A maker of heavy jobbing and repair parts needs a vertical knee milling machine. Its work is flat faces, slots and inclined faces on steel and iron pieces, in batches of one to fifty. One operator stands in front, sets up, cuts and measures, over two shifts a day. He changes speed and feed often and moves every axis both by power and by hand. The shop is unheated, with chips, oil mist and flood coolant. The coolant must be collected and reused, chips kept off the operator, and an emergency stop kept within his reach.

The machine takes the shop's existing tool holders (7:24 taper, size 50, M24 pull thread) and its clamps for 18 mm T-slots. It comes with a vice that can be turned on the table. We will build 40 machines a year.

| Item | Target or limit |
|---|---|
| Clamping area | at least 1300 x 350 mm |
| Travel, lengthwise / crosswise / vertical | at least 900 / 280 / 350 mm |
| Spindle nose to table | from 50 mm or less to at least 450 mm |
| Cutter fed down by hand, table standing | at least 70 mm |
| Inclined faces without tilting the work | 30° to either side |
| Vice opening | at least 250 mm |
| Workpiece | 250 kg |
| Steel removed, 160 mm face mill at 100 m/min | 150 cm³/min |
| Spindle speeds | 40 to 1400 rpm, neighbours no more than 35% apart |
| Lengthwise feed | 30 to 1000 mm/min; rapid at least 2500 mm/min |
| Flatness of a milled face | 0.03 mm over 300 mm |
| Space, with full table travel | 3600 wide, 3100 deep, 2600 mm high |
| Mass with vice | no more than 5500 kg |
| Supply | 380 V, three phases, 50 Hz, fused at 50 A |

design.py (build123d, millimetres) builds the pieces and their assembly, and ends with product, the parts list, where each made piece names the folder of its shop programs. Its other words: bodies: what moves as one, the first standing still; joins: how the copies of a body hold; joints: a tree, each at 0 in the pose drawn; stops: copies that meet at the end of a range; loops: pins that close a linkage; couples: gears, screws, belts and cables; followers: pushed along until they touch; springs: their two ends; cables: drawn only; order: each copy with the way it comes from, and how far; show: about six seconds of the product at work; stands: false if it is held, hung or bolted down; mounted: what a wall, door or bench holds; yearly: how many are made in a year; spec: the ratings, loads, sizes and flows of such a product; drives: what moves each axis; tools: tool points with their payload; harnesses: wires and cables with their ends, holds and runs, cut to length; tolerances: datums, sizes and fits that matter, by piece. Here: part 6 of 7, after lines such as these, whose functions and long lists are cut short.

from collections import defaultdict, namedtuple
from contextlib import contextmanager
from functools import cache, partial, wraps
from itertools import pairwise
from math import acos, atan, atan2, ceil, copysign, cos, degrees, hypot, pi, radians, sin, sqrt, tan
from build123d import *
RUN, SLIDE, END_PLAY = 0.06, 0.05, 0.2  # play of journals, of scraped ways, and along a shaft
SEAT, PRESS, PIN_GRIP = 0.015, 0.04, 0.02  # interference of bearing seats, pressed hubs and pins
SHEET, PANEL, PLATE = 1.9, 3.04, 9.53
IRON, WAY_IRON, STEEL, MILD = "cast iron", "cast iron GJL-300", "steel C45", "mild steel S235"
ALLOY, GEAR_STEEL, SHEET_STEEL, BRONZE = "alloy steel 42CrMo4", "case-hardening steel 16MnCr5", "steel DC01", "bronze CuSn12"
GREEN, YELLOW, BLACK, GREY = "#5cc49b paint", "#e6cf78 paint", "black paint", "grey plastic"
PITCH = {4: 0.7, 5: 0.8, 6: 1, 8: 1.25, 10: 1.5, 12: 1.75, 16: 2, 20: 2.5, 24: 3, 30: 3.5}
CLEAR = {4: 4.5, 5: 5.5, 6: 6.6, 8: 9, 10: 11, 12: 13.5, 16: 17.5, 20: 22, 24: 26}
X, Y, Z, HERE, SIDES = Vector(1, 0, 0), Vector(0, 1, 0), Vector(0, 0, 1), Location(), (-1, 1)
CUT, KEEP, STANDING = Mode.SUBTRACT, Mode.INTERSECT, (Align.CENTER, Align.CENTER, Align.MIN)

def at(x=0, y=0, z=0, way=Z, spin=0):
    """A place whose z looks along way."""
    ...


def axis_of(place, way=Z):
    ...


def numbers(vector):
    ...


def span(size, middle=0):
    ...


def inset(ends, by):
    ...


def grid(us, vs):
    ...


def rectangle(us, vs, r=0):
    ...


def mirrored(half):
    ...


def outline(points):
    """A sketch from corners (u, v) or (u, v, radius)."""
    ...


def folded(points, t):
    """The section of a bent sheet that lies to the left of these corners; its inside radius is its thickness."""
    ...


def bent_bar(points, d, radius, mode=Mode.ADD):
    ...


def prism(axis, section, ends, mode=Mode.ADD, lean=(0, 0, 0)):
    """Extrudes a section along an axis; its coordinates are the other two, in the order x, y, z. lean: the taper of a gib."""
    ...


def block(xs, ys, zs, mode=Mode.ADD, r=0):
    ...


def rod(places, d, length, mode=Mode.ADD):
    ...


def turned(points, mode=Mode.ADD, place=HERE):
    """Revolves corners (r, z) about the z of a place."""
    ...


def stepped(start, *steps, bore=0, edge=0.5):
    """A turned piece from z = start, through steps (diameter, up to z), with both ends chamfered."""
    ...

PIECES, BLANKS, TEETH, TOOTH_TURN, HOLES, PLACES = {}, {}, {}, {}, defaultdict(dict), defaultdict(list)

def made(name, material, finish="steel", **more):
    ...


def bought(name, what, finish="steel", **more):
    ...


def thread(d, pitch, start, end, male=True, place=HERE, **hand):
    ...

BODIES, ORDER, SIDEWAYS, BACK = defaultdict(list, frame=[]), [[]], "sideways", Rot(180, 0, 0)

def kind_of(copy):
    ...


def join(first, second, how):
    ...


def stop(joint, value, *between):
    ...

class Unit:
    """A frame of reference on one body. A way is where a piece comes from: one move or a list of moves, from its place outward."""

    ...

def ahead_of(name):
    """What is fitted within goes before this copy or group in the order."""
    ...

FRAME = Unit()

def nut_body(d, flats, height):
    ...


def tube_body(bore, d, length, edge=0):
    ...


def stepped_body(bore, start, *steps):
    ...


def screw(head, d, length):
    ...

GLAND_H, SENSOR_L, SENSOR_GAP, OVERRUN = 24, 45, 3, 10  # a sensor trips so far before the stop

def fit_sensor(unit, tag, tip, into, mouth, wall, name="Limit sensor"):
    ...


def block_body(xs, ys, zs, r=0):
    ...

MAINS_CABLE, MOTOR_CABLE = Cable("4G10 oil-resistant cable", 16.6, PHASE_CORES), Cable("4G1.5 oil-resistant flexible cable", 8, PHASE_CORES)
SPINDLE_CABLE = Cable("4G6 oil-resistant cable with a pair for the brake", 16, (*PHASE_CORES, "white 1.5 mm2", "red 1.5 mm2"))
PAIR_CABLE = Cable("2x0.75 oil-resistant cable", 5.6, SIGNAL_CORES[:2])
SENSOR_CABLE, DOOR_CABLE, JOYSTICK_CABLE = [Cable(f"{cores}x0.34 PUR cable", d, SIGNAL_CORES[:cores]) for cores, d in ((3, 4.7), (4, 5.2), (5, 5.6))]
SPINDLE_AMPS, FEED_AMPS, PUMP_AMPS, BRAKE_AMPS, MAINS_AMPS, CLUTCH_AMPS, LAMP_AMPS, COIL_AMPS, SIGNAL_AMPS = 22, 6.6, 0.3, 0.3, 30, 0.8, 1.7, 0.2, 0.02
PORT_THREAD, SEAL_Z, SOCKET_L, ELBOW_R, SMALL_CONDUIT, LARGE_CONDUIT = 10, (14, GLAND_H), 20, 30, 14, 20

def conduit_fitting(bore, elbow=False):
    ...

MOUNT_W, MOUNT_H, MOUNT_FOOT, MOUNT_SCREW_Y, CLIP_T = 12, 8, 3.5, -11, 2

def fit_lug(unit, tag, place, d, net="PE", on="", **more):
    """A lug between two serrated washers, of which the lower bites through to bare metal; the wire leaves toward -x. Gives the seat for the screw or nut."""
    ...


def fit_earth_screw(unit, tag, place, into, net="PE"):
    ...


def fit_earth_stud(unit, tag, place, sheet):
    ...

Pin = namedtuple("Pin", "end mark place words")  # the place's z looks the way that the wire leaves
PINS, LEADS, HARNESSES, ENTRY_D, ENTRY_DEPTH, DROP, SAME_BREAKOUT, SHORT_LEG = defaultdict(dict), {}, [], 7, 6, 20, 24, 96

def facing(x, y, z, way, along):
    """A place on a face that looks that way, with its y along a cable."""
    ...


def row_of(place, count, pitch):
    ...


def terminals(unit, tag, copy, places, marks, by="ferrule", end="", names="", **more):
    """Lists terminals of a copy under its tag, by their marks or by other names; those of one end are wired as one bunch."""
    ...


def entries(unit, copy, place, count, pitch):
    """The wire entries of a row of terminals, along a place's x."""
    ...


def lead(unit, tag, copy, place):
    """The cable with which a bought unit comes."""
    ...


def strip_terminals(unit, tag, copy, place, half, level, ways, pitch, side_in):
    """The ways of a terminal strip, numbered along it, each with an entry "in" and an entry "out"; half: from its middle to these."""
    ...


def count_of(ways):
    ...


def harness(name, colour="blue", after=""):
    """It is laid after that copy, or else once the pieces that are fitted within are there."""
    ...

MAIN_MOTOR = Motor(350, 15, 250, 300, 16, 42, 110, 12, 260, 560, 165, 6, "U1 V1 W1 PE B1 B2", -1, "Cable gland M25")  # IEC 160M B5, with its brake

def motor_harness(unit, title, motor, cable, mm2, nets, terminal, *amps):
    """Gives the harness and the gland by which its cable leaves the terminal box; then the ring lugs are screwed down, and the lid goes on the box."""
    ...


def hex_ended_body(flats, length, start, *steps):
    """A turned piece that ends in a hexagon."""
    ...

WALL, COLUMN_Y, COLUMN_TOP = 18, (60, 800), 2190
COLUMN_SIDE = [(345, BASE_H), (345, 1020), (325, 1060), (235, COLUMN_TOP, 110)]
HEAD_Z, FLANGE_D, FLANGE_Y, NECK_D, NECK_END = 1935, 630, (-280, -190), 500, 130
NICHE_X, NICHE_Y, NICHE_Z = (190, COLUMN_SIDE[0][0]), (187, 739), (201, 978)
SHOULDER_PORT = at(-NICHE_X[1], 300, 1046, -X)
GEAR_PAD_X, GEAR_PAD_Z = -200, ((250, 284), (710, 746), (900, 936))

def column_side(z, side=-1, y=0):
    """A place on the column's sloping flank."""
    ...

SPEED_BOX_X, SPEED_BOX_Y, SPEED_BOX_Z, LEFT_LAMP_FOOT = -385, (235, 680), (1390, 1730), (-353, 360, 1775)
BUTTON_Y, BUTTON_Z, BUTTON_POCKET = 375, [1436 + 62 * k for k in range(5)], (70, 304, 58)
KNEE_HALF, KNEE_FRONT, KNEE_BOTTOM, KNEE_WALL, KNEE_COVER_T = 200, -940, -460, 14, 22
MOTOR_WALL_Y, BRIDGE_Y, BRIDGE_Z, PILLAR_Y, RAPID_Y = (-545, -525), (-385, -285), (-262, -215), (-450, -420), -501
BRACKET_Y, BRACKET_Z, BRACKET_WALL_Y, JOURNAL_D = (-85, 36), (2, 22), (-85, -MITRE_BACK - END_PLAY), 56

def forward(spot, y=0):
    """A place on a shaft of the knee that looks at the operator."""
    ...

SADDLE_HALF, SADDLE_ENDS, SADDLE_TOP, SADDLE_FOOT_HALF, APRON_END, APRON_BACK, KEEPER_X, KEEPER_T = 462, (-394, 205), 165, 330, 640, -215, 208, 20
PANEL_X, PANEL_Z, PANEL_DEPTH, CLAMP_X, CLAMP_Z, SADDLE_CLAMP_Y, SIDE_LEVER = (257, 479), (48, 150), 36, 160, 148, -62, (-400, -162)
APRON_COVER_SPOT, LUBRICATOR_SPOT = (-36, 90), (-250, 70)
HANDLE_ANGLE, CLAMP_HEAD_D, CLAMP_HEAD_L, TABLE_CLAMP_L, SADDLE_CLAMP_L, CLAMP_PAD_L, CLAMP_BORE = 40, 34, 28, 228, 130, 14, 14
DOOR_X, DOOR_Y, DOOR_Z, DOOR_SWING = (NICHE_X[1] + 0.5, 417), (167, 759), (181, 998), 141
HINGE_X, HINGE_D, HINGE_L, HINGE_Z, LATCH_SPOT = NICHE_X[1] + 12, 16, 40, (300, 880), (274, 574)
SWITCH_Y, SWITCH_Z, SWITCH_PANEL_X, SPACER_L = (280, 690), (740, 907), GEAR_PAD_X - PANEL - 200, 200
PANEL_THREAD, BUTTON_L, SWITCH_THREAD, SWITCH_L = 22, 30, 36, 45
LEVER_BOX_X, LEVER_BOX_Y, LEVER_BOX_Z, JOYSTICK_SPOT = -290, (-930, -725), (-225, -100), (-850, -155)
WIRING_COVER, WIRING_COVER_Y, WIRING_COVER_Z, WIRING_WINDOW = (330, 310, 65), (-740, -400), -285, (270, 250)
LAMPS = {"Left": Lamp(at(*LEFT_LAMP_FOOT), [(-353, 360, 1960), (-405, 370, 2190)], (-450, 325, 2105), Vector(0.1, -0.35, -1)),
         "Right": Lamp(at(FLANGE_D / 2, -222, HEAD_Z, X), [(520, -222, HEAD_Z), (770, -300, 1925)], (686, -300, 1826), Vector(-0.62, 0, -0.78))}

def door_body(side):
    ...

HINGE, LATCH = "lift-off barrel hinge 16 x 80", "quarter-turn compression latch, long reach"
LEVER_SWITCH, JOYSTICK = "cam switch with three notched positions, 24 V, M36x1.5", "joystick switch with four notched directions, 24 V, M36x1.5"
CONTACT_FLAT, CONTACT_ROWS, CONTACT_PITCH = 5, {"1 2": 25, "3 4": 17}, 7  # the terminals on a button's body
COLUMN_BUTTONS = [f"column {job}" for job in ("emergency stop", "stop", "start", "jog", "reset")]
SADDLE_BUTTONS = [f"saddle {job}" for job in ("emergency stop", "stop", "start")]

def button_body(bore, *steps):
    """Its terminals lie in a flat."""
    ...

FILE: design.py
def panel_device(name, what, finish, *head, bore=0, grams=70, body=button_body):
    """A device for a panel hole of 22.3; it is held by a nut behind."""
    return bought(name, what, finish, grams=grams, threads=[thread(PANEL_THREAD, 1.5, 0, -BUTTON_L)])(body, bore, -BUTTON_L, (PANEL_THREAD, 0), *head)


DRAFT = 1.1


def cast_cover_body(length, width, depth, window=None):
    with BuildPart() as part:
        extrude(outline(rectangle(span(length), span(width), 16)), depth, taper=DRAFT)
        fillet(part.faces().sort_by(Axis.Z)[-1].edges(), 5)
        side = [(length / 2 - 30, width / 2 - 10, 6), (length / 2 - 30, width / 2 - 30, 10), (length / 2 - 10, width / 2 - 30, 6)]
        extrude(outline(mirrored([*side, *[(x, -y, r) for x, y, r in side[::-1]]])), depth - 10, taper=DRAFT, mode=CUT)
        if window:
            extrude(Pos(0, 0, depth - 10) * outline(rectangle(*map(span, window), 12)), 10, taper=DRAFT, mode=CUT)
    return part.part


def cover_screws(length, width):
    return grid(span(length - 32), span(width - 32))


@made("Motor guard", SHEET_STEEL, YELLOW)
def make_motor_guard():
    with BuildPart() as part:
        prism("y", folded([(KNEE_HALF - 8, KNEE_BOTTOM), (8 - KNEE_HALF, KNEE_BOTTOM), (8 - KNEE_HALF, KNEE_BOTTOM - 70)], SHEET), MOTOR_GUARD_Y)
        for x in range(-140, 141, 20):
            block(span(8, x), inset(MOTOR_GUARD_Y, 60), span(10, KNEE_BOTTOM), CUT, r=3)
    return part.part


def lamp_socket(lamp):
    return at(*lamp.socket, lamp.aim.normalized())


def lamp_arm_body(lamp):
    with BuildPart() as part:
        bent_bar([tuple((lamp.foot * Pos(0, 0, 5)).position), *lamp.neck, tuple((lamp_socket(lamp) * Pos(0, 0, 12)).position)], 16, 40)
        turned([(0, -16), (8, -16), (8, 0), (22, 0), (22, 16), (0, 16)], place=lamp.foot)
        turned([(0, 0), (42, 0, 10), (42, 90), (15, 90), (30, 135, 10), (15, 160), (0, 160)], place=lamp_socket(lamp))
    return part.part


LAMP = "machine lamp 24 V 40 W with a flexible arm and a switch"


@bought("Lamp shade", LAMP, "white paint", grams=200)
def make_lamp_shade():
    with BuildPart() as part:
        turned([(30, 90), (44, 90), (96, 185), (94, 185), (43, 92), (30, 92)])
    return part.part


@bought("Coolant nozzle", "coolant tap with jointed hose and nozzle", "dark grey plastic", grams=400, threads=[thread(16, PITCH[16], 0, -16)])
def make_coolant_nozzle():
    with BuildPart() as part:
        stepped(-16, (16, 0), (32, 60))
        bent_bar([(0, 0, 50), (0, 0, 280), (-70, -25, 390)], 16, 80)
        block(span(8), (0, 36), (20, 44))
    return part.part


MOTOR_GUARD_Y, NOZZLE_PLACE = (KNEE_FRONT + 10, MOTOR_WALL_Y[0] - 10), at(200, COLUMN_Y[0], 1570, -Y)
LEVER_BOX = (LEVER_BOX_Y[1] - LEVER_BOX_Y[0], LEVER_BOX_Z[1] - LEVER_BOX_Z[0], -KNEE_HALF - LEVER_BOX_X)
make_left_door, make_right_door = [made(name, SHEET_STEEL, GREEN)(door_body, side) for name, side in zip(("Left door", "Right door"), SIDES)]
make_switch_panel = made("Switch panel", SHEET_STEEL, YELLOW)(block_body, inset(SWITCH_Y, -24), inset(SWITCH_Z, -24), (-PANEL, 0), 6)
make_column_panel = made("Column panel", SHEET_STEEL, YELLOW)(block_body, span(BUTTON_POCKET[0] + 20), span(BUTTON_POCKET[1] + 24), (0, PANEL), 4)
make_saddle_panel = made("Saddle panel", SHEET_STEEL, YELLOW)(block_body, PANEL_X, PANEL_Z, (0, PANEL), 4)
make_mode_plate = made("Mode plate", SHEET_STEEL, "light grey paint")(block_body, span(64), span(72), (0, SHEET), 3)
make_apron_cover = made("Apron cover", SHEET_STEEL, GREEN)(block_body, span(200), span(120), (0, PANEL), 6)
make_wiring_cover = made("Wiring cover", IRON, GREEN)(cast_cover_body, *WIRING_COVER)
make_wiring_box = made("Wiring box", IRON, GREEN)(cast_cover_body, *WIRING_COVER, WIRING_WINDOW)
make_wiring_lid = made("Wiring lid", SHEET_STEEL, GREEN)(block_body, *[span(size - 14) for size in WIRING_COVER[:2]], (0, SHEET), 10)
make_lever_box = made("Lever box", IRON, GREEN)(cast_cover_body, *LEVER_BOX)
make_hinge_barrel = bought("Hinge barrel", HINGE, GREEN, material="steel")(tube_body, 8, HINGE_D, HINGE_L)
make_spacer = bought("Panel spacer", "hexagon spacer M8, 200 long", "zinc steel", threads=[thread(8, PITCH[8], 0, -16)])(hex_ended_body, 17, SPACER_L, -16, (8, 0))
make_panel_nut = bought("Panel nut", "panel nut M22x1.5", "black plastic", grams=5, threads=[thread(PANEL_THREAD, 1.5, 0, 6, False)])(nut_body, PANEL_THREAD, 27, 6)
make_latch_body = panel_device("Latch body", LATCH, "chrome", (30, 6), bore=10, body=stepped_body)
make_push_button = panel_device("Push button", "push button 24 V, 22 mm, with a make or a break contact", "black plastic", (32, 10), (24, 14))
make_stop_button = panel_device("Emergency stop", "emergency stop button 24 V, latching, two break contacts", "#c0281e plastic", (32, 10), (20, 18), (44, 32))
make_selector_switch = panel_device("Selector switch", "rotary selector switch 24 V, 22 mm", "black plastic", (32, 8), (18, 28))
ISOLATOR, ISOLATOR_BODY = "main switch, 3 poles, 380 V 40 A, lockable, with covered terminals for 10 mm2", (58, 50)
make_isolator = panel_device("Isolator", ISOLATOR, "#c0281e plastic", (64, 8), (40, 30), body=stepped_body)
make_isolator_body = bought("Isolator body", ISOLATOR, GREY, grams=230)(block_body, *[span(ISOLATOR_BODY[0])] * 2, (-ISOLATOR_BODY[1], 0), 3)
make_switch_body = bought("Lever switch body", LEVER_SWITCH, grams=250, threads=[thread(SWITCH_THREAD, 1.5, 0, -SWITCH_L)])(stepped_body, 14, -SWITCH_L, (SWITCH_THREAD, 0), (48, 6))
make_switch_spindle = bought("Lever switch spindle", LEVER_SWITCH, grams=200)(stepped_body, 0, -40, (14 - RUN, 6), (CLAMP_HEAD_D, 6 + CLAMP_HEAD_L))
make_lubricator = bought("Way lubricator", "push-button oil pump with its reservoir, M36x1.5", GREEN, grams=300, threads=[thread(SWITCH_THREAD, 1.5, 0, -30)])(stepped_body, 0, -110, (SWITCH_THREAD, 0), (54, 3), (18, 6))


@bought("Joystick body", JOYSTICK, grams=400, threads=[thread(SWITCH_THREAD, 1.5, 0, -SWITCH_L)])
def make_joystick_body():
    with BuildPart() as part:
        stepped(-SWITCH_L, (SWITCH_THREAD, 0), (84, 10), (56, 16))
        with Locations(at(z=12)):
            Sphere(12, mode=CUT)
    return part.part


@bought("Joystick", JOYSTICK)
def make_joystick():
    with BuildPart() as part:
        Sphere(12 - RUN / 2)
        rod(HERE, 20, 30)
    return part.part


def contacts(unit, tag, copy, place):
    for marks in list(CONTACT_ROWS)[:1 + (kind_of(copy) == "Emergency stop")]:
        terminals(unit, tag, copy, entries(unit, copy, place * at(CONTACT_FLAT, 0, -CONTACT_ROWS[marks], X), 2, CONTACT_PITCH), marks)


def fit_in_panel(unit, name, place, panel, thickness, tag=""):
    unit.hole(panel, place, PANEL_THREAD + 0.3, thickness)
    device = unit.fit(name, place, 50)
    unit.fit("Panel nut", place * Pos(0, 0, -thickness) * BACK, 40)
    if tag:
        contacts(unit, tag, device, place)


def fit_isolator(place, panel):
    """Its handle is screwed through the panel into its body."""
    FRAME.hole(panel, place, PANEL_THREAD + 0.3, PANEL)
    body = FRAME.fit("Isolator body", place * Pos(0, 0, -PANEL), -60)
    FRAME.hole(body, place * Pos(0, 0, -PANEL), PANEL_THREAD, BUTTON_L, "tap", 1.5)
    FRAME.fit("Isolator", place, 50)
    for row in poles(15):
        places = entries(FRAME, body, place * at(0, row.side * ISOLATOR_BODY[0] / 2, 8 - PANEL - ISOLATOR_BODY[1], Y * row.side), 3, row.pitch)
        terminals(FRAME, "Q0", body, places, row.marks, end=f"Q0 {row.title}")


def inward(way_out):
    return [[body, spot, [-v + 0 for v in way]] for body, spot, way in way_out[::-1]]


def fit_doors():
    for side, hand in zip(SIDES, ("left", "right")):
        pivots = [at(side * HINGE_X, DOOR_Y[1] + HINGE_D / 2, z, spin=90 - 90 * side) for z in HINGE_Z]
        for pivot in pivots:
            FRAME.screws(pivot * at(NICHE_X[1] - HINGE_X, way=X), grid((0,), (-10, -30)), 5, [(FRAME.fit("Hinge foot", pivot, X * side * 50), 20)], "Column-1", sink=8)
        door = Unit(HERE, FRAME.joint(f"{hand} door", "hinge", pivots[0], [0, DOOR_SWING], Z * side, after={f"{hand} latch": 90}, lifts_off=True, holds_by="hand").body)
        place = at(side * DOOR_X[1], *LATCH_SPOT, X * side)
        latch = door.joint(f"{hand} latch", "hinge", place, holds_by=[f"Latch {part}-{len(PLACES['Latch handle']) + 1}" for part in ("handle", "body")])
        latch.fit("Latch tongue", way=[X * 30, Z * 200])
        with door.bench(door.body, [Z * 32, X * side * 200]):
            sheet = door.fit(f"{hand.title()} door")
            for pivot in pivots:
                door.fit("Hinge barrel", pivot, Y * 30, weld=sheet)
            door.hole(sheet, place, PANEL_THREAD + 0.3, SHEET)
            fit_in_panel(door, "Latch body", place, sheet, SHEET)
            latch.fit("Latch handle")
        stop(door.body, 0, sheet, "Column-1")
        stop(door.body, DOOR_SWING, sheet, "Column-1")


def fit_button_panel(unit, name, face, buttons, spin, spots, into):
    """buttons: their spots by their tags, the emergency stop first; spin: the way that their terminals look."""
    with unit.bench(name.lower(), [axis_of(face) * 34, Z * 60]):
        panel = unit.fit(name, face)
        for k, (tag, spot) in enumerate(buttons):
            fit_in_panel(unit, "Push button" if k else "Emergency stop", face * at(*spot, PANEL, spin=spin), panel, PANEL, tag)
    unit.screws(face, spots, 5, [(panel, PANEL)], into, then=[-X * 50, axis_of(face) * 150])

def fit_lever_switch(saddle, name, place):
    saddle.hole("Saddle-1", place, SWITCH_THREAD, SWITCH_L, "tap", 1.5)
    count = len(PLACES["Lever switch body"]) + 1
    lever = saddle.joint(name, "hinge", place, [-15, 15], holds_by=[f"Lever switch spindle-{count}", f"Lever switch body-{count}"])
    parts = [saddle.copy("Lever switch body", place), lever.copy("Lever switch spindle")]
    lever.step(parts, Z * 60)
    lever.screw_in("Long lever", at(0, -CLAMP_HEAD_D / 2, 6 + CLAMP_HEAD_L / 2, -Y), parts[1], 18, "tap", 20)
    lead(saddle, name, parts[0], place * BACK * Pos(12, 0, SWITCH_L))


def fit_controls(knee, saddle):
    face = at(SPEED_BOX_X, BUTTON_Y, BUTTON_Z[2], -X, 180)
    fit_button_panel(FRAME, "Column panel", face, zip(COLUMN_BUTTONS, [(0, z - BUTTON_Z[2]) for z in BUTTON_Z]), 180, grid(span(BUTTON_POCKET[0] + 6), span(BUTTON_POCKET[1] + 10)), "Speed box-1")
    face = forward((0, 0), SADDLE_ENDS[0])
    buttons = zip(SADDLE_BUTTONS, [(sum(PANEL_X) / 2 + 60 * k, sum(PANEL_Z) / 2) for k in (-1, 0, 1)])
    fit_button_panel(saddle, "Saddle panel", face, buttons, -90, grid(inset(PANEL_X, 8), inset(PANEL_Z, 9)), "Saddle-1")
    seat = face * Pos(108, 70)
    plate, mode = saddle.fit("Mode plate", seat), seat * at(z=SHEET, spin=180)
    saddle.screws(seat, grid(span(50), span(58)), 5, [(plate, SHEET)], "Saddle-1")
    saddle.hole(plate, mode, PANEL_THREAD + 0.3, SHEET)
    saddle.hole("Saddle-1", seat, PANEL_THREAD, WALL, "port", 1.5)
    contacts(saddle, "mode", saddle.fit("Selector switch", mode), mode)
    saddle.screw_in("Way lubricator", face * Pos(*LUBRICATOR_SPOT), "Saddle-1", WALL, way=130)
    fit_lever_switch(saddle, "table lever", at(45, -260, SADDLE_TOP - SLIDE))
    fit_lever_switch(saddle, "side lever", at(*SIDE_LEVER, BRACKET_Z[1], -Z, -90))
    knee.screws(at(z=KNEE_BOTTOM, way=-Z), grid(span(340), [-y for y in inset(MOTOR_GUARD_Y, 14)]), 6, [(knee.fit("Motor guard", way=-60), SHEET)], "Knee-1", wall=KNEE_WALL)
    face, stick = at(-KNEE_HALF, sum(LEVER_BOX_Y) / 2, sum(LEVER_BOX_Z) / 2, -X), at(LEVER_BOX_X, *JOYSTICK_SPOT, -X)
    with knee.bench("lever box", -X * 40):
        box = knee.fit("Lever box", face)
        knee.hole(box, stick, SWITCH_THREAD, 10, "port", 1.5)
        lever = knee.joint("joystick", "ball", stick * Pos(0, 0, 12), [-12, 12], holds_by=["Joystick-1", "Joystick body-1"])
        lever.step([knee.copy("Joystick body", stick), lever.copy("Joystick")], Z * 60)
        lever.screw_in("Long lever", at(z=30), "Joystick-1", 18, "tap", 20)
        button = forward((-240, JOYSTICK_SPOT[1]), LEVER_BOX_Y[0])
        contacts(knee, "rapid", knee.screw_in("Push button", button, box, 14), button)
        lead(knee, "joystick", "Joystick body-1", stick * BACK * Pos(0, 0, SWITCH_L))
    knee.screws(face, cover_screws(*LEVER_BOX[:2]), 8, [(box, LEVER_BOX[2])], "Knee-1", sink=30, wall=KNEE_WALL)
    for (hand, lamp), holder in zip(LAMPS.items(), ("Speed box-1", "Column-1")):
        bought(f"{hand} lamp", LAMP, BLACK, grams=900, threads=[thread(16, PITCH[16], 0, -16, True, lamp.foot)])(lamp_arm_body, lamp)
        FRAME.hole(holder, lamp.foot, 16, 20, "tap")
        FRAME.step([FRAME.copy(f"{hand} lamp"), FRAME.copy("Lamp shade", lamp_socket(lamp))], axis_of(lamp.foot) * 30)
        lead(FRAME, f"{hand.lower()} lamp", f"{hand} lamp-1", lamp.foot * at(0, 22, 8, Y))


# ================================================================ Circuit: the ways of the terminal strips, cable by cable


def fed(ways):
    """The nets that each group of ways is the first to have: these are wired, and the later ways of a net are bridged to them by jumpers."""
    nets = [(group, net) for group, names in ways.items() for net in names.split()]
    firsts = {net: group for group, net in nets[::-1]}
    return {group: " ".join(net for own, net in nets if own == group == firsts[net]) for group in ways if group in firsts.values()}


def phases(number):
    return f"{number}L1 {number}L2 {number}L3"


APRON_WAYS = {"x limit": "24V 0V X-LIMIT", "table lever": "24V LEFT RIGHT", "mode": "24V MODE", "side lever": "24V LEFT RIGHT"}
KNEE_WAYS = {"saddle": "24V ESTOP-A2 ESTOP-B2 ESTOP-A3 ESTOP-B3 STOP1 START", "clutches": "X-CLUTCH Z-CLUTCH Y-CLUTCH RAPID-CLUTCH FEED-CLUTCH",
             "y rear": "24V 0V Y-REAR", "y front": "24V 0V Y-FRONT", "joystick": "24V FORWARD BACK UP DOWN", "rapid": "24V RAPID",
             "apron": " ".join(fed(APRON_WAYS).values()), "spare": "SPARE1 SPARE2"}
FEED_WAYS = {"feed": "U2 V2 W2 PE", "earth": "PE"}
CONTROL_WAYS = {**fed(KNEE_WAYS), "return": "0V", "z top": "24V 0V Z-TOP", "z bottom": "24V 0V Z-BOTTOM", "stop": "ESTOP-A1 ESTOP-B1 ESTOP-A2 ESTOP-B2",
                "buttons": "24V STOP1 STOP2 START JOG RESET", "door": "24V 0V ESTOP-A1 ESTOP-B1", "switches": "COOLANT1 COOLANT2 24V-SAFE RELEASE",
                "left lamp": "LAMP 0V", "right lamp": "LAMP 0V"}
POWER_WAYS = {"spindle": "U1 V1 W1 PE BRAKE1 BRAKE2", "coolant": "U3 V3 W3 PE", "oil": "U4 V4 W4 PE", **FEED_WAYS}
MAINS_WAYS = {"mains": "L1 L2 L3 PE"}

# ================================================================ Switchgear on its plate, in the left niche

GEAR_PLATE_Y, GEAR_PLATE_Z, RAIL_L, RAIL_W, RAIL_H, RAIL_LEVELS = (200, 726), (250, 950), 440, 35, 7.5, (680, 490, 335)
SPACER_SPOTS, EARTH_STUD_Y = grid((SWITCH_Y[0] - 12, SWITCH_Y[1] - 20), inset(SWITCH_Z, -12)), 690
PLATE_SCREW_L = 6  # the screws of ducts and ties end inside the plate, clear of the column's pads
PLATE_FACE, STRIP_LEVEL, POWER_LEVEL, CONTROL_LEVEL = at(GEAR_PAD_X - PANEL, way=-X, spin=180), 16, 30, 55  # levels of terminals and looms above the plate
ROWS = ({"PE": "Earth bar", "": "Rail stop", "Q1": "Main breaker", "Q2": "Spindle overload", "Q3": "Feed overload", "Q4": "Pump overload", "Q5": "Pump overload",
         "Q6": "Control breaker", "G1": "Power supply"},
        {**{f"K{k + 1}": "Contactor" for k in range(5)}, "K0": "Safety relay", "A1": "Feed controller", "F1": "Fuse terminals"},
        {"X1": "Mains terminals", "X2": "Terminal strip", "X3": "Control terminals"})
STRIPS = {"Mains terminals": (MAINS_WAYS, 10.2, -1), "Terminal strip": (POWER_WAYS, 8, 1), "Control terminals": (CONTROL_WAYS, 4, 1)}  # ways, pitch, the side "in"
RAIL_DEVICES = {  # what it is; width, height, depth; grams
    "Main breaker": ("circuit breaker, 3 poles, 380 V 40 A", 54, 85, 76, 360), "Control breaker": ("circuit breaker, 2 poles, 380 V 2 A", 36, 85, 76, 240),
    "Power supply": ("power supply 380 V to 24 V 10 A, fused output", 60, 124, 115, 900), "Safety relay": ("emergency stop relay 24 V, two channels", 22.5, 100, 115, 200),
    "Contactor": ("power contactor, 3 poles, 380 V 25 A, coil 24 V, two break contacts, terminals for two wires", 45, 85, 102.5, 530),
    "Spindle overload": ("motor protection switch 380 V, 20 to 25 A, with trip contact", 45, 90, 85, 300),
    "Feed overload": ("motor protection switch 380 V, 6 to 10 A, with trip contact", 45, 90, 85, 300),
    "Pump overload": ("motor protection switch 380 V, 0.25 to 0.4 A, with trip contact", 45, 90, 85, 300),
    "Feed controller": ("logic relay 24 V, 16 inputs, 12 relay outputs, terminals for two wires", 144, 90, 62, 400),
    "Fuse terminals": ("three fuse terminals 24 V with bridged feed: 2, 4 and 6.3 A", 24, 60, 60, 60),
    "Earth bar": ("earth bar for a mounting rail, 6 ways, 16 mm2", 48, 44, 34, 60), "Rail stop": ("end clamp for a mounting rail", 10, 44, 34, 15),
    **{name: (f"{what}, {count_of(STRIPS[name][0])} ways", count_of(STRIPS[name][0]) * STRIPS[name][1], 48, 44, grams) for name, what, grams in (
        ("Mains terminals", "covered terminals 10 mm2 with an earth terminal, 380 V 57 A", 90), ("Terminal strip", "terminal strip 6 mm2 with earth terminals, 380 V 41 A", 300),
        ("Control terminals", "terminal strip 1.5 mm2 with plug-in jumpers, 24 V 17 A", 260))}}
Row = namedtuple("Row", "title side level pitch marks middle", defaults=[0])  # of terminals; side: 1 on top, -1 below
POLE_PITCH = 14


def poles(pitch, count=3):
    return [Row(title, side, POWER_LEVEL, pitch, " ".join(str(2 * k + first) for k in range(count))) for title, side, first in (("in", 1, 1), ("out", -1, 2))]


TERMINAL_ROWS = {
    "Earth bar": [Row("bar", -1, STRIP_LEVEL, 8, "1 2 3 4 5 6")], "Main breaker": poles(18), "Control breaker": poles(18, 2), "Fuse terminals": poles(8),
    **{f"{title} overload": [*poles(POLE_PITCH), Row("trip", -1, CONTROL_LEVEL, 8, "13 14")] for title in ("Spindle", "Feed", "Pump")},
    "Power supply": [Row("in", -1, POWER_LEVEL, 9, "L1 L2 PE"), Row("out", 1, CONTROL_LEVEL, 7, "P1 M1")],
    "Contactor": [*poles(POLE_PITCH), Row("upper", 1, CONTROL_LEVEL, 10, "A1 21 31"), Row("lower", -1, CONTROL_LEVEL, 10, "A2 22 32")],
    "Safety relay": [Row("upper", 1, CONTROL_LEVEL, 5, "13 14 23 24"), Row("lower", -1, CONTROL_LEVEL, 5, "S12 S22 S34"), Row("supply", -1, POWER_LEVEL, 5, "A1 A2")],
    "Feed controller": [Row("buttons", -1, POWER_LEVEL, 6, "P M I1 I2 I3 I4", 45), Row("levers", -1, POWER_LEVEL, 6, "I5 I6 I7 I8 I9 I10"),
                        Row("limits", -1, POWER_LEVEL, 6, "I11 I12 I13 I14 I15 I16", -45), Row("coils", 1, POWER_LEVEL, 6, "C1 C2 O1 O2 O3 O4 O5", -30),
                        Row("clutches", 1, POWER_LEVEL, 6, "O6 O7 O8 O9 O10 O11 O12", 30)]}
ON_PLATE = {"W1", *[tag for row in ROWS for tag in row]}


def on_plate(y, z, level=0):
    return PLATE_FACE * Pos(-y, z, level)


@bought("Rail", "mounting rail 35 x 7.5, 440 long", "zinc steel")
def make_rail():
    with BuildPart() as part:
        prism("x", mirrored([(13.5, 0), (13.5, RAIL_H - 1), (RAIL_W / 2, RAIL_H - 1), (RAIL_W / 2, RAIL_H), (12.5, RAIL_H), (12.5, 1)]), span(RAIL_L))
    return part.part


NOSE_H, SHOULDER = 45, 0.7  # a rail device's front, and the part of its depth that has the full height


def rail_device_body(width, height, depth):
    with BuildPart() as part:
        block(span(width), span(height), (RAIL_H - 3, SHOULDER * depth))
        block(span(width), span(min(NOSE_H, height)), (SHOULDER * depth, depth))
        prism("x", mirrored([(15, 0), (15, RAIL_H - 1), (RAIL_W / 2, RAIL_H - 1), (RAIL_W / 2, RAIL_H)]), span(width), CUT)
    return part.part


for _name, (_what, *_sizes, _grams) in RAIL_DEVICES.items():
    bought(_name, _what, GREY, grams=_grams)(rail_device_body, *_sizes)

make_gear_plate = made("Switchgear plate", SHEET_STEEL, "light grey paint")(block_body, GEAR_PLATE_Y, GEAR_PLATE_Z, (-PANEL, 0), 6)
BUSBAR_H, BUSBAR_T, BUSBAR_FEED_H, BUSBAR_STATIONS = 11, 22, 18, [RAIL_DEVICES["Pump overload"][1] * (k - 1.5) for k in range(4)]


@bought("Busbar", "three-phase plug-in busbar 380 V 63 A for four motor protection switches, with two feed terminals", GREY, grams=160)
def make_busbar():
    with BuildPart() as part:
        block(inset(BUSBAR_STATIONS[::3], -21), span(BUSBAR_T), (0, BUSBAR_H))
        for x in BUSBAR_STATIONS:
            rod(row_of(at(x, way=-Z), 3, POLE_PITCH), ENTRY_D + PRESS, ENTRY_DEPTH)
        for x in BUSBAR_STATIONS[::3]:
            block(span(42, x), span(BUSBAR_T), (BUSBAR_H, BUSBAR_FEED_H))
    return part.part


# Power wires rise in the rear duct, and control wires in the front one. Fingers are broken out where a bunch leaves
DUCT_W, DUCT_H, DUCT_WALL, DUCT_FLOOR, LID_T, BARB, FINGER_W, FINGER_PITCH, SLOT_FOOT = 40, 80, 1.6, MOUNT_FOOT, 1.5, 0.6, 6, 12.5, 7
DUCT_Z = {"Field duct": 270, "Lower duct": 400, "Middle duct": 580, "Upper duct": 780}
DUCT_Y = dict(zip(("Front duct", "Rear duct"), inset(GEAR_PLATE_Y, DUCT_W / 2)))
CROSS_DUCT_Y, FIELD_DUCT_L, DUCT_GAPS = inset(GEAR_PLATE_Y, DUCT_W + 3), 240, defaultdict(list)


def duct_body(name, ends):
    half, top = DUCT_W / 2, DUCT_H - LID_T
    fingers = [ends[0] + FINGER_W / 2 + FINGER_PITCH * k for k in range(int((ends[1] - ends[0] - FINGER_W) / FINGER_PITCH) + 1)]
    with BuildPart() as part:
        block(ends, span(DUCT_W), (0, SLOT_FOOT))
        block(ends, span(DUCT_W - 2 * DUCT_WALL), (DUCT_FLOOR, SLOT_FOOT), CUT)
        for side in SIDES:
            section = [(half - DUCT_WALL, SLOT_FOOT), (half, SLOT_FOOT), (half, top - 2), (half + BARB, top - 2), (half, top), (half - DUCT_WALL, top)]
            with BuildPart(mode=Mode.PRIVATE) as finger:
                prism("x", [(side * y, z) for y, z in section], span(FINGER_W))
            with Locations([(x, 0) for x in fingers if not any(own == side and abs(x - middle) < (width + FINGER_W) / 2 for own, middle, width in DUCT_GAPS[name])]):
                add(finger.part)
    return part.part


def duct_lid_body(length):
    half, top = DUCT_W / 2 + BARB, DUCT_H - LID_T
    with BuildPart() as part:
        prism("x", mirrored([(half + LID_T, DUCT_H), (half + LID_T, top - 4), (half, top - 4), (half - BARB, top - 2), (half, top - 2), (half, top)]), span(length))
    return part.part


@cache
def duct_lid(length):
    bought(f"Duct lid {length:g}", f"lid for a wiring duct {DUCT_W} wide, {length:g} long", GREY, material="PVC")(duct_lid_body, length)
    return f"Duct lid {length:g}"


def duct_lines():
    """Each duct's place, and its ends along the place's x."""
    lines = {name: (on_plate(0, z), (-CROSS_DUCT_Y[0] - FIELD_DUCT_L if name == "Field duct" else -CROSS_DUCT_Y[1], -CROSS_DUCT_Y[0])) for name, z in DUCT_Z.items()}
    for (name, y), lowest in zip(DUCT_Y.items(), ("Field duct", "Lower duct")):
        lines[name] = on_plate(y, 0) * Rot(0, 0, 90), inset((DUCT_Z[lowest], DUCT_Z["Upper duct"]), -DUCT_W / 2)
    return lines


def fit_ducts(plate):
    for name, side in zip(DUCT_Y, (1, -1)):
        DUCT_GAPS[name] += [(side, z, DUCT_W - 2 * FINGER_W) for z in DUCT_Z.values()]
    for name, (place, ends) in duct_lines().items():
        bought(name, f"slotted wiring duct {DUCT_W} x {DUCT_H}, {ends[1] - ends[0]:g} long", GREY, material="PVC")(duct_body, name, ends)
        FRAME.screws(place, grid((*inset(ends, 60), sum(ends) / 2), (0,)), 4, [(FRAME.fit(name, place), DUCT_FLOOR)], plate, wall=PANEL, length=PLATE_SCREW_L)


def close_ducts():
    for name, (place, ends) in duct_lines().items():
        FRAME.fit(duct_lid(ends[1] - ends[0]), place * Pos(sum(ends) / 2, 0), 30, snap=f"{name}-1")


def open_duct(loom, key, width=24):
    """Gives the duct that an end or a hold looks at, and has its fingers broken out there."""
    spot, out = loom.spot(key)
    duct = min((name for name, z in DUCT_Z.items() if (z - spot.Z) * out.Z > 0), key=lambda name: abs(DUCT_Z[name] - spot.Z))
    DUCT_GAPS[duct].append((-round(out.Z), -spot.Y, width))
    return duct


def link_in_duct(loom):
    """Heavy wires between two devices on one duct."""
    first, second = loom.ends
    loom.dress(first, *[numbers(on_plate(loom.spot(end)[0].Y, DUCT_Z[open_duct(loom, end)], POWER_LEVEL).position) for end in loom.ends], second)


def lay_in_ducts(loom, y, level, *holds):
    """Lays a harness at its own level in the ducts, between its terminals on the plate and holds that look at a duct; y: where it rises.

    Gives its lowest breakout, from which jacketed cables sweep to their terminals."""
    rows, hubs, jacketed = defaultdict(list), [], [cable["to"] for cable in loom.cables]
    for key in [*[key for key in loom.ends if key.split()[0] in ON_PLATE], *holds]:
        rows[open_duct(loom, key, 24 if key in [*holds, *jacketed] else 12 + 2 * len(loom.ends[key]))] += [key] * (key not in jacketed)
    for duct in sorted(rows, key=DUCT_Z.get):
        hubs.append(loom.hold(duct.lower(), FRAME, on_plate(y, DUCT_Z[duct], level) * at(way=X)))
        loom.fan_out(hubs[-1], rows[duct], **{"in": f"{duct}-1"})
    loom.dress(*hubs, **{"in": f"{min(DUCT_Y, key=lambda name: abs(DUCT_Y[name] - y))}-1"})
    return hubs[0]


def tie_on_plate(loom, y, z, d, spin=180):
    """Unless it is turned, its screw lies above it."""
    return loom.tie(FRAME, on_plate(y, z) * Rot(0, 0, spin), d, "Switchgear plate-1", PANEL, length=PLATE_SCREW_L)


def fit_rail_device(tag, name, place, rail):
    """A device with its wire entries, and the wells over their screws."""
    copy, (_, _, height, depth, _), wells = FRAME.fit(name, place, axis_of(place, X) * RAIL_L, **({"clamp": rail} if name == "Rail stop" else {})), RAIL_DEVICES[name], []
    if name in STRIPS:
        strip_terminals(FRAME, tag, copy, place, height / 2, STRIP_LEVEL, *STRIPS[name])
        wells += [(side, 8, count_of(STRIPS[name][0]), STRIPS[name][1], 0) for side in SIDES]
    for row in TERMINAL_ROWS.get(name, ()):
        count = len(row.marks.split())
        terminals(FRAME, tag, copy, entries(FRAME, copy, place * at(row.middle, row.side * height / 2, row.level, Y * row.side), count, row.pitch), row.marks, end=f"{tag} {row.title}")
        wells.append((row.side, 14 if row.level == CONTROL_LEVEL else 5, count, row.pitch, row.middle))
    for side, back, count, pitch, middle in wells:
        y = height / 2 - back
        FRAME.hole(copy, row_of(place * Pos(middle, side * y, depth * (SHOULDER if y > NOSE_H / 2 else 1)), count, pitch), min(pitch - 1, ENTRY_D), 3)


def fit_rail(place, devices, plate):
    """A row of devices between two end clamps, from the rail's rear end on."""
    rail, x = FRAME.fit("Rail", place), 3 - RAIL_L / 2
    FRAME.screws(place, grid(span(RAIL_L - 24), (0,)), 5, [(rail, 1)], plate, wall=PANEL)
    for tag, name in (("", "Rail stop"), *devices.items(), ("", "Rail stop")):
        fit_rail_device(tag, name, place * Pos(x + RAIL_DEVICES[name][1] / 2, 0), rail)
        x += RAIL_DEVICES[name][1]


def fit_busbar():
    """It is pushed into the upper spring terminals of Q2 to Q5."""
    first, last = [PINS[tag]["3"].place for tag in ("Q2", "Q5")]
    place = Pos((last.position - first.position) / 2) * first
    busbar = FRAME.fit("Busbar", place, [Z * (ENTRY_DEPTH + 2), -X * 150])
    for tag in ("Q2", "Q3", "Q4", "Q5"):
        join(busbar, PINS[tag]["3"].words["on"], "press")
    for title, x, marks in zip(("in", "out"), BUSBAR_STATIONS[::3], ("1 3 5", "2 4 6")):
        terminals(FRAME, "W1", busbar, entries(FRAME, busbar, place * Pos(x, 0, BUSBAR_FEED_H), 3, POLE_PITCH), marks, end=f"W1 {title}")


def wire_power():
    with harness("Busbar feed", "black") as loom:
        loom.wires(phases(2), "Q1.2 4 6", "W1.1 3 5", 10, MAINS_AMPS)
        lay_in_ducts(loom, DUCT_Y["Rear duct"], POWER_LEVEL)
    with harness("Control feed", "black") as loom:
        loom.wires("2L1 2L2", "W1.2 4", "Q6.1 3", 10, 1.3)
        link_in_duct(loom)
    for name, nets, first, second in (("Spindle contactor", phases(3), "Q2.2 4 6", "K1.1 3 5"), ("Spindle power", "U1 V1 W1", "K1.2 4 6", "X2 spindle in")):
        with harness(name, "black") as loom:
            loom.wires(nets, first, second, 6, SPINDLE_AMPS)
            link_in_duct(loom)
    with harness("Cabinet power", "black") as loom:
        for number, breaker, contactor, group, amps in ((4, "Q3", "K2", "feed", FEED_AMPS), (5, "Q4", "K4", "coolant", PUMP_AMPS)):
            loom.wires(phases(number), f"{breaker}.2 4 6", f"{contactor}.1 3 5", 1.5, amps)
            loom.wires(POWER_WAYS[group].partition(" PE")[0], f"{contactor}.2 4 6", f"X2 {group} in", 1.5, amps)
        loom.wires(phases(4), "K2.1 3 5", "K3.1 3 5", 1.5, FEED_AMPS)
        loom.wires("U2 V2 W2", "K3.6 4 2", "K2.2 4 6", 1.5, FEED_AMPS)  # two phases crossed
        loom.wires("U4 V4 W4", "Q5.2 4 6", "X2 oil in", 1.5, PUMP_AMPS)
        loom.wires("6L1 6L2", "Q6.2 4", "K5.1 3", 1.5, 1.3)
        loom.wires("6L1 6L2", "K5.1 3", "G1.L1 L2", 1.5, 1)
        loom.wires("BRAKE1 BRAKE2", "K5.2 4", "X2 spindle in", 1.5, BRAKE_AMPS)
        lay_in_ducts(loom, DUCT_Y["Rear duct"], POWER_LEVEL + 14)


def wire_control():
    with harness("Cabinet control") as loom:
        # 24 V behind three fuses: 2 A for inputs and sensors, 4 A for coils and clutches by way of the safety relay, 6.3 A for the lamps
        loom.wires("24V-SUPPLY", "G1.P1", "F1.5", 1.5, 7)
        loom.wires("0V", "G1.M1", "X3 return in", 1.5, 7)
        loom.wires("24V", "F1.2", "X3 saddle in", amps=1)
        loom.wires("24V-DRIVES", "F1.4", "K0.13", amps=2.5)
        loom.wires("LAMP", "F1.6", "X3 left lamp in", 1, 2 * LAMP_AMPS)
        loom.wires("24V 0V", "X3 z top in", "A1.P M", amps=0.4)
        loom.wires("24V 0V", "X3 z bottom in", "K0.A1 A2", amps=0.1)
        loom.wires("24V-SAFE", "K0.14", "A1.C1", amps=2.5)
        for first, second in pairwise(("X3 door in", *[f"K{k}.A2" for k in range(5, 0, -1)])):
            loom.wires("0V", first, second, amps=4 * COIL_AMPS)
        # Two channels from the door's switch through both emergency stops; the reset passes the break contacts of the drives' contactors
        loom.wires("ESTOP-A1 ESTOP-B1", "X3 door in", "X3 stop in")
        loom.wires("ESTOP-A2 ESTOP-B2", "X3 stop in", "X3 saddle in")
        loom.wires("ESTOP-A3 ESTOP-B3", "X3 saddle in", "K0.S12 S22")
        for net, first, second in (("RESET", "X3 buttons in", "K1.21"), ("RESET2", "K1.22", "K2.21"), ("RESET3", "K2.22", "K3.21"), ("RESET4", "K3.22", "K0.S34")):
            loom.wires(net, first, second)
        # Either stop button, a tripped motor or the safety relay unlatches the spindle
        chain = ("X3 saddle in", "X3 buttons in", "X3 buttons in", *[f"{tag}.{mark}" for tag in ("Q2", "Q3", "Q4", "Q5") for mark in (13, 14)], "K0.23", "K0.24", "A1.I1")
        for k, (first, second) in enumerate(zip(chain[::2], chain[1::2])):
            loom.wires(f"STOP{k + 1}", first, second)
        for group, nets, inputs in (("saddle", "START", "I2"), ("buttons", "START JOG", "I2 I3"), ("rapid", "RAPID", "I4"), ("joystick", "FORWARD BACK UP DOWN", "I5 I6 I7 I8"),
                                    ("apron", "LEFT RIGHT MODE X-LIMIT", "I9 I10 I11 I12"), ("y front", "Y-FRONT", "I13"), ("y rear", "Y-REAR", "I14"),
                                    ("z top", "Z-TOP", "I15"), ("z bottom", "Z-BOTTOM", "I16")):
            loom.wires(nets, f"X3 {group} in", f"A1.{inputs}")
        # Each feed contactor's coil lies behind the other's break contact. The coolant's switch lies before K4, and the brake's closes K5 while the spindle is off
        for net, first, second in (("SPINDLE", "A1.O1", "K1.A1"), ("FEED-AHEAD1", "A1.O2", "K3.31"), ("FEED-AHEAD2", "K3.32", "K2.A1"), ("FEED-REVERSE1", "A1.O3", "K2.31"),
                                   ("FEED-REVERSE2", "K2.32", "K3.A1"), ("COOLANT1", "A1.O4", "X3 switches in"), ("COOLANT2", "X3 switches in", "K4.A1"),
                                   ("RELEASE", "A1.O5", "K5.A1"), ("24V-SAFE", "A1.C2", "X3 switches in"), ("RELEASE", "X3 switches in", "K5.A1")):
            loom.wires(net, first, second, amps=COIL_AMPS)
        loom.wires(KNEE_WAYS["clutches"], "A1.O6 O7 O8 O9 O10", "X3 clutches in", amps=CLUTCH_AMPS)
        lay_in_ducts(loom, DUCT_Y["Front duct"], CONTROL_LEVEL)


def fit_switchgear():
    with FRAME.bench("switchgear", -X * 300):
        plate = FRAME.fit("Switchgear plate", at(GEAR_PAD_X, way=X))
        for z, devices in zip(RAIL_LEVELS, ROWS):
            fit_rail(on_plate(sum(GEAR_PLATE_Y) / 2, z), devices, plate)
        fit_busbar()
        fit_ducts(plate)
        wire_power()
        wire_control()
    spots = grid(inset(GEAR_PLATE_Y, 16), (GEAR_PLATE_Z[0] + 16,))
    FRAME.hole("Front duct-1", on_plate(*spots[0], DUCT_FLOOR), 20, DUCT_FLOOR)
    FRAME.screws(PLATE_FACE * Pos(0, 0, -PANEL), [(-y, z) for y, z in spots], 8, [(plate, PANEL)], "Column-1")
    with harness("Earth", after=HARNESSES[-1]["after"]) as loom:  # on the bench too, but for its lug on the column
        stud = on_plate(EARTH_STUD_Y, spots[0][1]) * Rot(0, 0, -90)
        FRAME.hole(plate, stud, CLEAR[10], PANEL)
        FRAME.hole("Column-1", stud * Pos(0, 0, -PANEL), 10, 17, "tap")
        FRAME.fit(screw("ISO4017", 10, 20), fit_lug(FRAME, "column", stud, 10, on=plate, after="Earth lug-1"), 30)
        for mark, other, mm2 in ((1, "X1 mains out", 10), (2, "column", 10), (3, "X2 earth in", 6), (4, "G1.PE", 1.5)):
            loom.wires("PE", f"PE.{mark}", other, mm2)
        loom.wires("0V>PE", "X3 y rear in.0V", "PE.5", 1.5)
        lowest = lay_in_ducts(loom, DUCT_Y["Rear duct"], DUCT_H - 14)
        loom.dress(lowest, *[numbers(on_plate(*spot).position) for spot in ((DUCT_Y["Rear duct"], 360, DUCT_H - 14), (EARTH_STUD_Y, 325, 6))], "column")
    seats = [on_plate(*spot) for spot in SPACER_SPOTS]
    FRAME.hole(plate, seats, CLEAR[8], PANEL)
    FRAME.hole("Column-1", [seat * Pos(0, 0, -PANEL) for seat in seats], 8, 16, "tap")
    FRAME.fit_all("Panel spacer", seats, 30)


ISOLATOR_Y, SELECTORS_Y, DOOR_SWITCH_Y, TOP_TIE_Z = 610, {"coolant switch": 485, "brake switch": 360}, 430, 830


def fit_switch_panel():
    """It is wired while it is held off, and goes on over the closed ducts."""
    front, level = at(SWITCH_PANEL_X, way=-X, spin=180), sum(SWITCH_Z) / 2
    with FRAME.bench("switch panel", -X * 100):
        panel = FRAME.fit("Switch panel", at(SWITCH_PANEL_X, way=X))
        fit_earth_stud(FRAME, "panel", at(SWITCH_PANEL_X, ISOLATOR_Y - 80, level + 65, X, 180), panel)
        fit_isolator(front * Pos(-ISOLATOR_Y, level, PANEL), panel)
        for tag, y in SELECTORS_Y.items():
            fit_in_panel(FRAME, "Selector switch", front * at(-y, level, PANEL, spin=180 * (y < DOOR_SWITCH_Y)), panel, PANEL, tag)
        tip = SHEET + SENSOR_GAP - DOOR_X[1]
        fit_sensor(FRAME, "door switch", at(tip, DOOR_SWITCH_Y, SWITCH_Z[0] - 11, -X), panel, SWITCH_PANEL_X - PANEL - tip, PANEL, "Door switch")
    for k, (y, z) in enumerate(SPACER_SPOTS):
        FRAME.screws(front, [(-y, z)], 6, [(panel, PANEL)], f"Panel spacer-{k + 1}")
    with ahead_of("switch panel"):
        with harness("Isolator", "black") as loom:
            loom.wires("L1 L2 L3", "X1 mains out", "Q0.1 3 5", 10, MAINS_AMPS)
            loom.wires(phases(1), "Q0.2 4 6", "Q1.1 3 5", 10, MAINS_AMPS)
            loom.wires("PE", "PE.6", "panel", 6)
            y = loom.spot("Q1 in")[0].Y
            tie, fork = tie_on_plate(loom, y, TOP_TIE_Z, 19), loom.hold("fork", FRAME, at(-280, y, 905, -X))
            lay_in_ducts(loom, DUCT_Y["Rear duct"], STRIP_LEVEL, tie)
            loom.run(tie, fork, cut=110, cover="yellow sleeve")
            loom.run(fork, "Q0 in", cut=120, cover="yellow sleeve")
            loom.run(fork, (-320, ISOLATOR_Y, 830), (-335, ISOLATOR_Y, 755), "Q0 out", cut=235, cover="sleeve")
            loom.run(fork, "panel", cut=150)
        with harness("Switch panel") as loom:
            loom.cable(DOOR_CABLE, CONTROL_WAYS["door"], "door switch", "X3 door out")
            loom.wires("COOLANT1 COOLANT2", "X3 switches out", "coolant switch.1 2", amps=COIL_AMPS)
            loom.wires("24V-SAFE RELEASE", "X3 switches out", "brake switch.1 2", amps=COIL_AMPS)
            tie, fork = tie_on_plate(loom, 370, TOP_TIE_Z, 9), loom.hold("fork", FRAME, at(-290, DOOR_SWITCH_Y - 30, 870, -X))
            loom.run(lay_in_ducts(loom, DUCT_Y["Front duct"], STRIP_LEVEL, tie), "X3 door out", cut=100)
            loom.run(tie, fork, cut=105, cover="spiral")
            loom.run(fork, "door switch", cut=180)
            for tag in SELECTORS_Y:
                loom.run(fork, tag, cut=145)
        close_ducts()


# ================================================================ Wiring of the column

MAINS_PORT, SPINDLE_PORT, PUMP_PORTS, PUMP_CLIP_Z = (-285, 180), (-285, 245), {"coolant": (-235, 175), "oil": (-207, 175)}, 300  # (x, z) on its back
FOOT_TIE_Z, CROSSING_Z, CONTROL_TUBE_Y = GEAR_PLATE_Z[0] + 8, 218, 380
LAMP_PORT_Y, LAMP_CLIP_Y, DOOR_STRAP = 745, 730, ((705, 964), (735, 890))  # the strap's screw and stud, as (y, z)


def on_back(x, z, along=Z):
    return facing(x, COLUMN_Y[1], z, Y, along)


def on_flank(y, z, along=Z):
    (x0, z0), (x1, z1, _) = COLUMN_SIDE[2:]
    return facing(*column_side(z, -1, y).position, Vector(z0 - z1, 0, x0 - x1).normalized(), along)


def on_shoulder(y, angle):
    """A place on the round between the column's left flank and its roof, at an angle from the top."""
    (x0, z0), (x1, z1, r) = COLUMN_SIDE[2:]
    middle, out = Vector(r * tan(atan2(z1 - z0, x0 - x1) / 2) - x1, y, z1 - r), Vector(-sin(radians(angle)), 0, cos(radians(angle)))
    return facing(*(middle + out * r), out, out.cross(Y) * -0.3 - Y)


def on_neck(y, angle, along):
    """A place on the neck's cone, or on the rim of its flange."""
    slope, out = (FLANGE_D - NECK_D) / 2 / (NECK_END - FLANGE_Y[1]) * (y > FLANGE_Y[1]), Vector(cos(radians(angle)), 0, sin(radians(angle)))
    return facing(*(Vector(0, y, HEAD_Z) + out * (FLANGE_D / 2 - slope * (y - FLANGE_Y[1]))), (out + Y * slope).normalized(), along + out.cross(Y))


def tie_under(loom, end, d):
    """It relieves a cable that rises into a terminal strip."""
    tie = tie_on_plate(loom, round(loom.spot(end)[0].Y, 1), FOOT_TIE_Z, d)
    loom.run(tie, end, cut=48)
    return tie


def wire_mains():
    """The supply is a lead that lies on the floor to the left; a sleeve guards it over the base's rim."""
    end, landing = [Vector(*spot, MAINS_CABLE.d / 2) for spot in ((-1750, 560), (-760, 500))]
    LEADS["supply"] = Pin("supply", "", at(*end, landing - end), {"by": "open"})
    with harness("Mains") as loom:
        loom.cable(MAINS_CABLE, MAINS_WAYS["mains"], "supply", "X1 mains in", MAINS_AMPS)
        port, sleeve = loom.port(FRAME, "Mains gland", on_back(*MAINS_PORT), "Column-1", WALL), loom.hold("end of sleeve", FRAME, at(*landing, landing - end))
        loom.run("supply", sleeve, cut=ceil((landing - end).length))
        loom.run(sleeve, (-590, 600, 30), (-500, 810, 120), (-380, 905, 175), port[-1], cut=775, cover="sleeve")
        loom.run(*port[::-1], (-250, 690, 185), tie_under(loom, "X1 mains in", MAINS_CABLE.d), cut=240)


def wire_spindle():
    with motor_harness(FRAME, "Main motor", MAIN_MOTOR, SPINDLE_CABLE, 6, POWER_WAYS["spindle"], "X2 spindle out", *[SPINDLE_AMPS] * 4, BRAKE_AMPS) as (loom, way_out):
        clips = [loom.clip(FRAME, on_back(SPINDLE_PORT[0] - 16, z), SPINDLE_CABLE.d, "Column-1") for z in (900, 700, 500)]
        port = loom.port(FRAME, MAIN_MOTOR.gland, on_back(*SPINDLE_PORT), "Column-1", WALL)
        loom.run(way_out, clips[0], cut=400)
        loom.run(*clips)
        loom.run(clips[-1], (SPINDLE_PORT[0], 885, 315), port[-1], cut=320)
        loom.run(*port[::-1], (-285, 700, 220), (-250, 630, 190), tie_under(loom, "X2 spindle out", SPINDLE_CABLE.d), cut=305)

def wire_pumps():
    """Their cables share the clips across the column's back."""
    with harness("Pumps") as loom:
        shared = [loom.clip(FRAME, on_back(x, PUMP_CLIP_Z + 16, X), 2 * MOTOR_CABLE.d, "Column-1") for x in (-110, 30)]
        for (group, spot), lane, outside, inside in zip(PUMP_PORTS.items(), (-232, -208), (220, 205), (315, 335)):
            loom.cable(MOTOR_CABLE, POWER_WAYS[group], f"{group} pump", f"X2 {group} out", PUMP_AMPS)
            port = loom.port(FRAME, "Cable gland M16", on_back(*spot), "Column-1", WALL)
            loom.run(shared[0], (spot[0] + 30, 862, 215), port[-1], cut=outside)
            loom.run(*port[::-1], (lane, 640, 165), tie_under(loom, f"X2 {group} out", MOTOR_CABLE.d), cut=inside)
        clips = [loom.clip(FRAME, on_back(x, z), MOTOR_CABLE.d, "Column-1") for x, z in ((108, 420), (108, 650), (108, 880))]
        loom.run(*shared, *clips)
        loom.run(shared[1], "coolant pump", cut=160)
        loom.run(clips[-1], "oil pump", cut=283)


def wire_lamps():
    """Both cables climb the column's rear edge; the right lamp's goes on over its shoulder and round the flange."""
    (x0, z0), (x1, z1), d = *COLUMN_SIDE[1:3], PAIR_CABLE.d
    with harness("Lamps") as loom:
        for hand in ("left", "right"):
            loom.cable(PAIR_CABLE, CONTROL_WAYS[f"{hand} lamp"], f"{hand} lamp", f"X3 {hand} lamp out", LAMP_AMPS)
        ties = [tie_on_plate(loom, 410, TOP_TIE_Z, 2 * d), *[tie_on_plate(loom, y, 940, 2 * d, 90) for y in (490, 630)]]
        hub = lay_in_ducts(loom, DUCT_Y["Front duct"], 36, ties[0])
        port = loom.port(FRAME, "Cable gland M20", facing(-(x0 + x1) / 2, LAMP_PORT_Y, (z0 + z1) / 2, Vector(z0 - z1, 0, x0 - x1).normalized(), Y), "Column-1", WALL)
        shared = [loom.clip(FRAME, on_flank(*spot), 2 * d, "Column-1") for spot in (*grid((LAMP_CLIP_Y,), (1160, 1350, 1540, 1730)), (610, 1830, -Y))]
        places = [on_flank(440, 1920, Z - Y), on_flank(290, 2060, Z - Y), on_shoulder(130, 45), on_neck(-60, 118, 3 * Y), *[on_neck(-230, angle, Vector()) for angle in (90, 55, 22)]]
        clips = [loom.clip(FRAME, place, d, "Column-1") for place in places]
        loom.run(*ties)
        loom.run(ties[-1], *port, cut=235)
        loom.run(port[-1], shared[0], cut=130)
        loom.run(*shared, *clips[:2], (-242, 215, 2126), clips[2], (-190, 50, 2184), *clips[3:])
        for hand, last, outside, inside in (("left", shared[-1], 257, 74), ("right", clips[-1], 108, 64)):
            loom.run(last, f"{hand} lamp", cut=outside)
            loom.run(hub, f"X3 {hand} lamp out", cut=inside)


def wire_buttons(loom, strip, buttons):
    """buttons: the two nets of each; 24 V is looped on from one to the next."""
    supply = strip
    for tag, nets in buttons.items():
        first, second = nets.split()
        loom.wires(first, supply if first == "24V" else strip, f"{tag}.1")
        loom.wires(second, f"{tag}.2", strip)
        supply = f"{tag}.1" if first == "24V" else supply


def wire_column_panel():
    with ahead_of("column panel"), harness("Column panel") as loom:
        loom.wires(CONTROL_WAYS["stop"], "X3 stop out", "column emergency stop.1 3 2 4")
        wire_buttons(loom, "X3 buttons out", {"column stop": "STOP1 STOP2", "column start": "24V START", "column jog": "24V JOG", "column reset": "24V RESET"})
        tie = tie_on_plate(loom, SHOULDER_PORT.position.Y + 20, TOP_TIE_Z, 9)
        lay_in_ducts(loom, DUCT_Y["Front duct"], 24, tie)
        elbow = loom.port(FRAME, conduit_fitting(SMALL_CONDUIT, True), SHOULDER_PORT, "Column-1", 2 * WALL)
        below = loom.port(FRAME, conduit_fitting(SMALL_CONDUIT), at(SPEED_BOX_X + 42, BUTTON_Y, SPEED_BOX_Z[0], -Z), "Speed box-1", BUTTON_Z[2] - BUTTON_POCKET[1] / 2 - SPEED_BOX_Z[0])
        ties = [loom.tie(FRAME, facing(SPEED_BOX_X + BUTTON_POCKET[2], BUTTON_Y + 16, z + 31, -X, Z), 8, "Speed box-1") for z in BUTTON_Z[0:3:2]]
        loom.run(tie, *elbow, cut=355, cover="sleeve")
        loom.run(elbow[-1], below[-1], cut=298, cover=f"grey conduit {SMALL_CONDUIT}")
        loom.run(*below[::-1], *ties)
        for tag, k, length in zip(COLUMN_BUTTONS, (0, 0, 1, 1, 1), (90, 85, 95, 85, 130)):
            loom.run(ties[k], tag, cut=length)


def fit_door_strap():
    """It earths the door over the switchgear, and is long enough for its whole swing."""
    with ahead_of("Hinge barrel-1"):
        fit_earth_stud(Unit(HERE, "left door"), "door", at(SHEET - DOOR_X[1], *DOOR_STRAP[1], X, -90), "Left door-1")
    with ahead_of("left door"), harness("Door strap") as loom:
        fit_earth_screw(FRAME, "niche", at(-NICHE_X[0], *DOOR_STRAP[0], -X), "Column-1")
        loom.wires("PE", "niche", "door", 6)
        loom.run("niche", (-270, 670, 960), "door", cut=325)
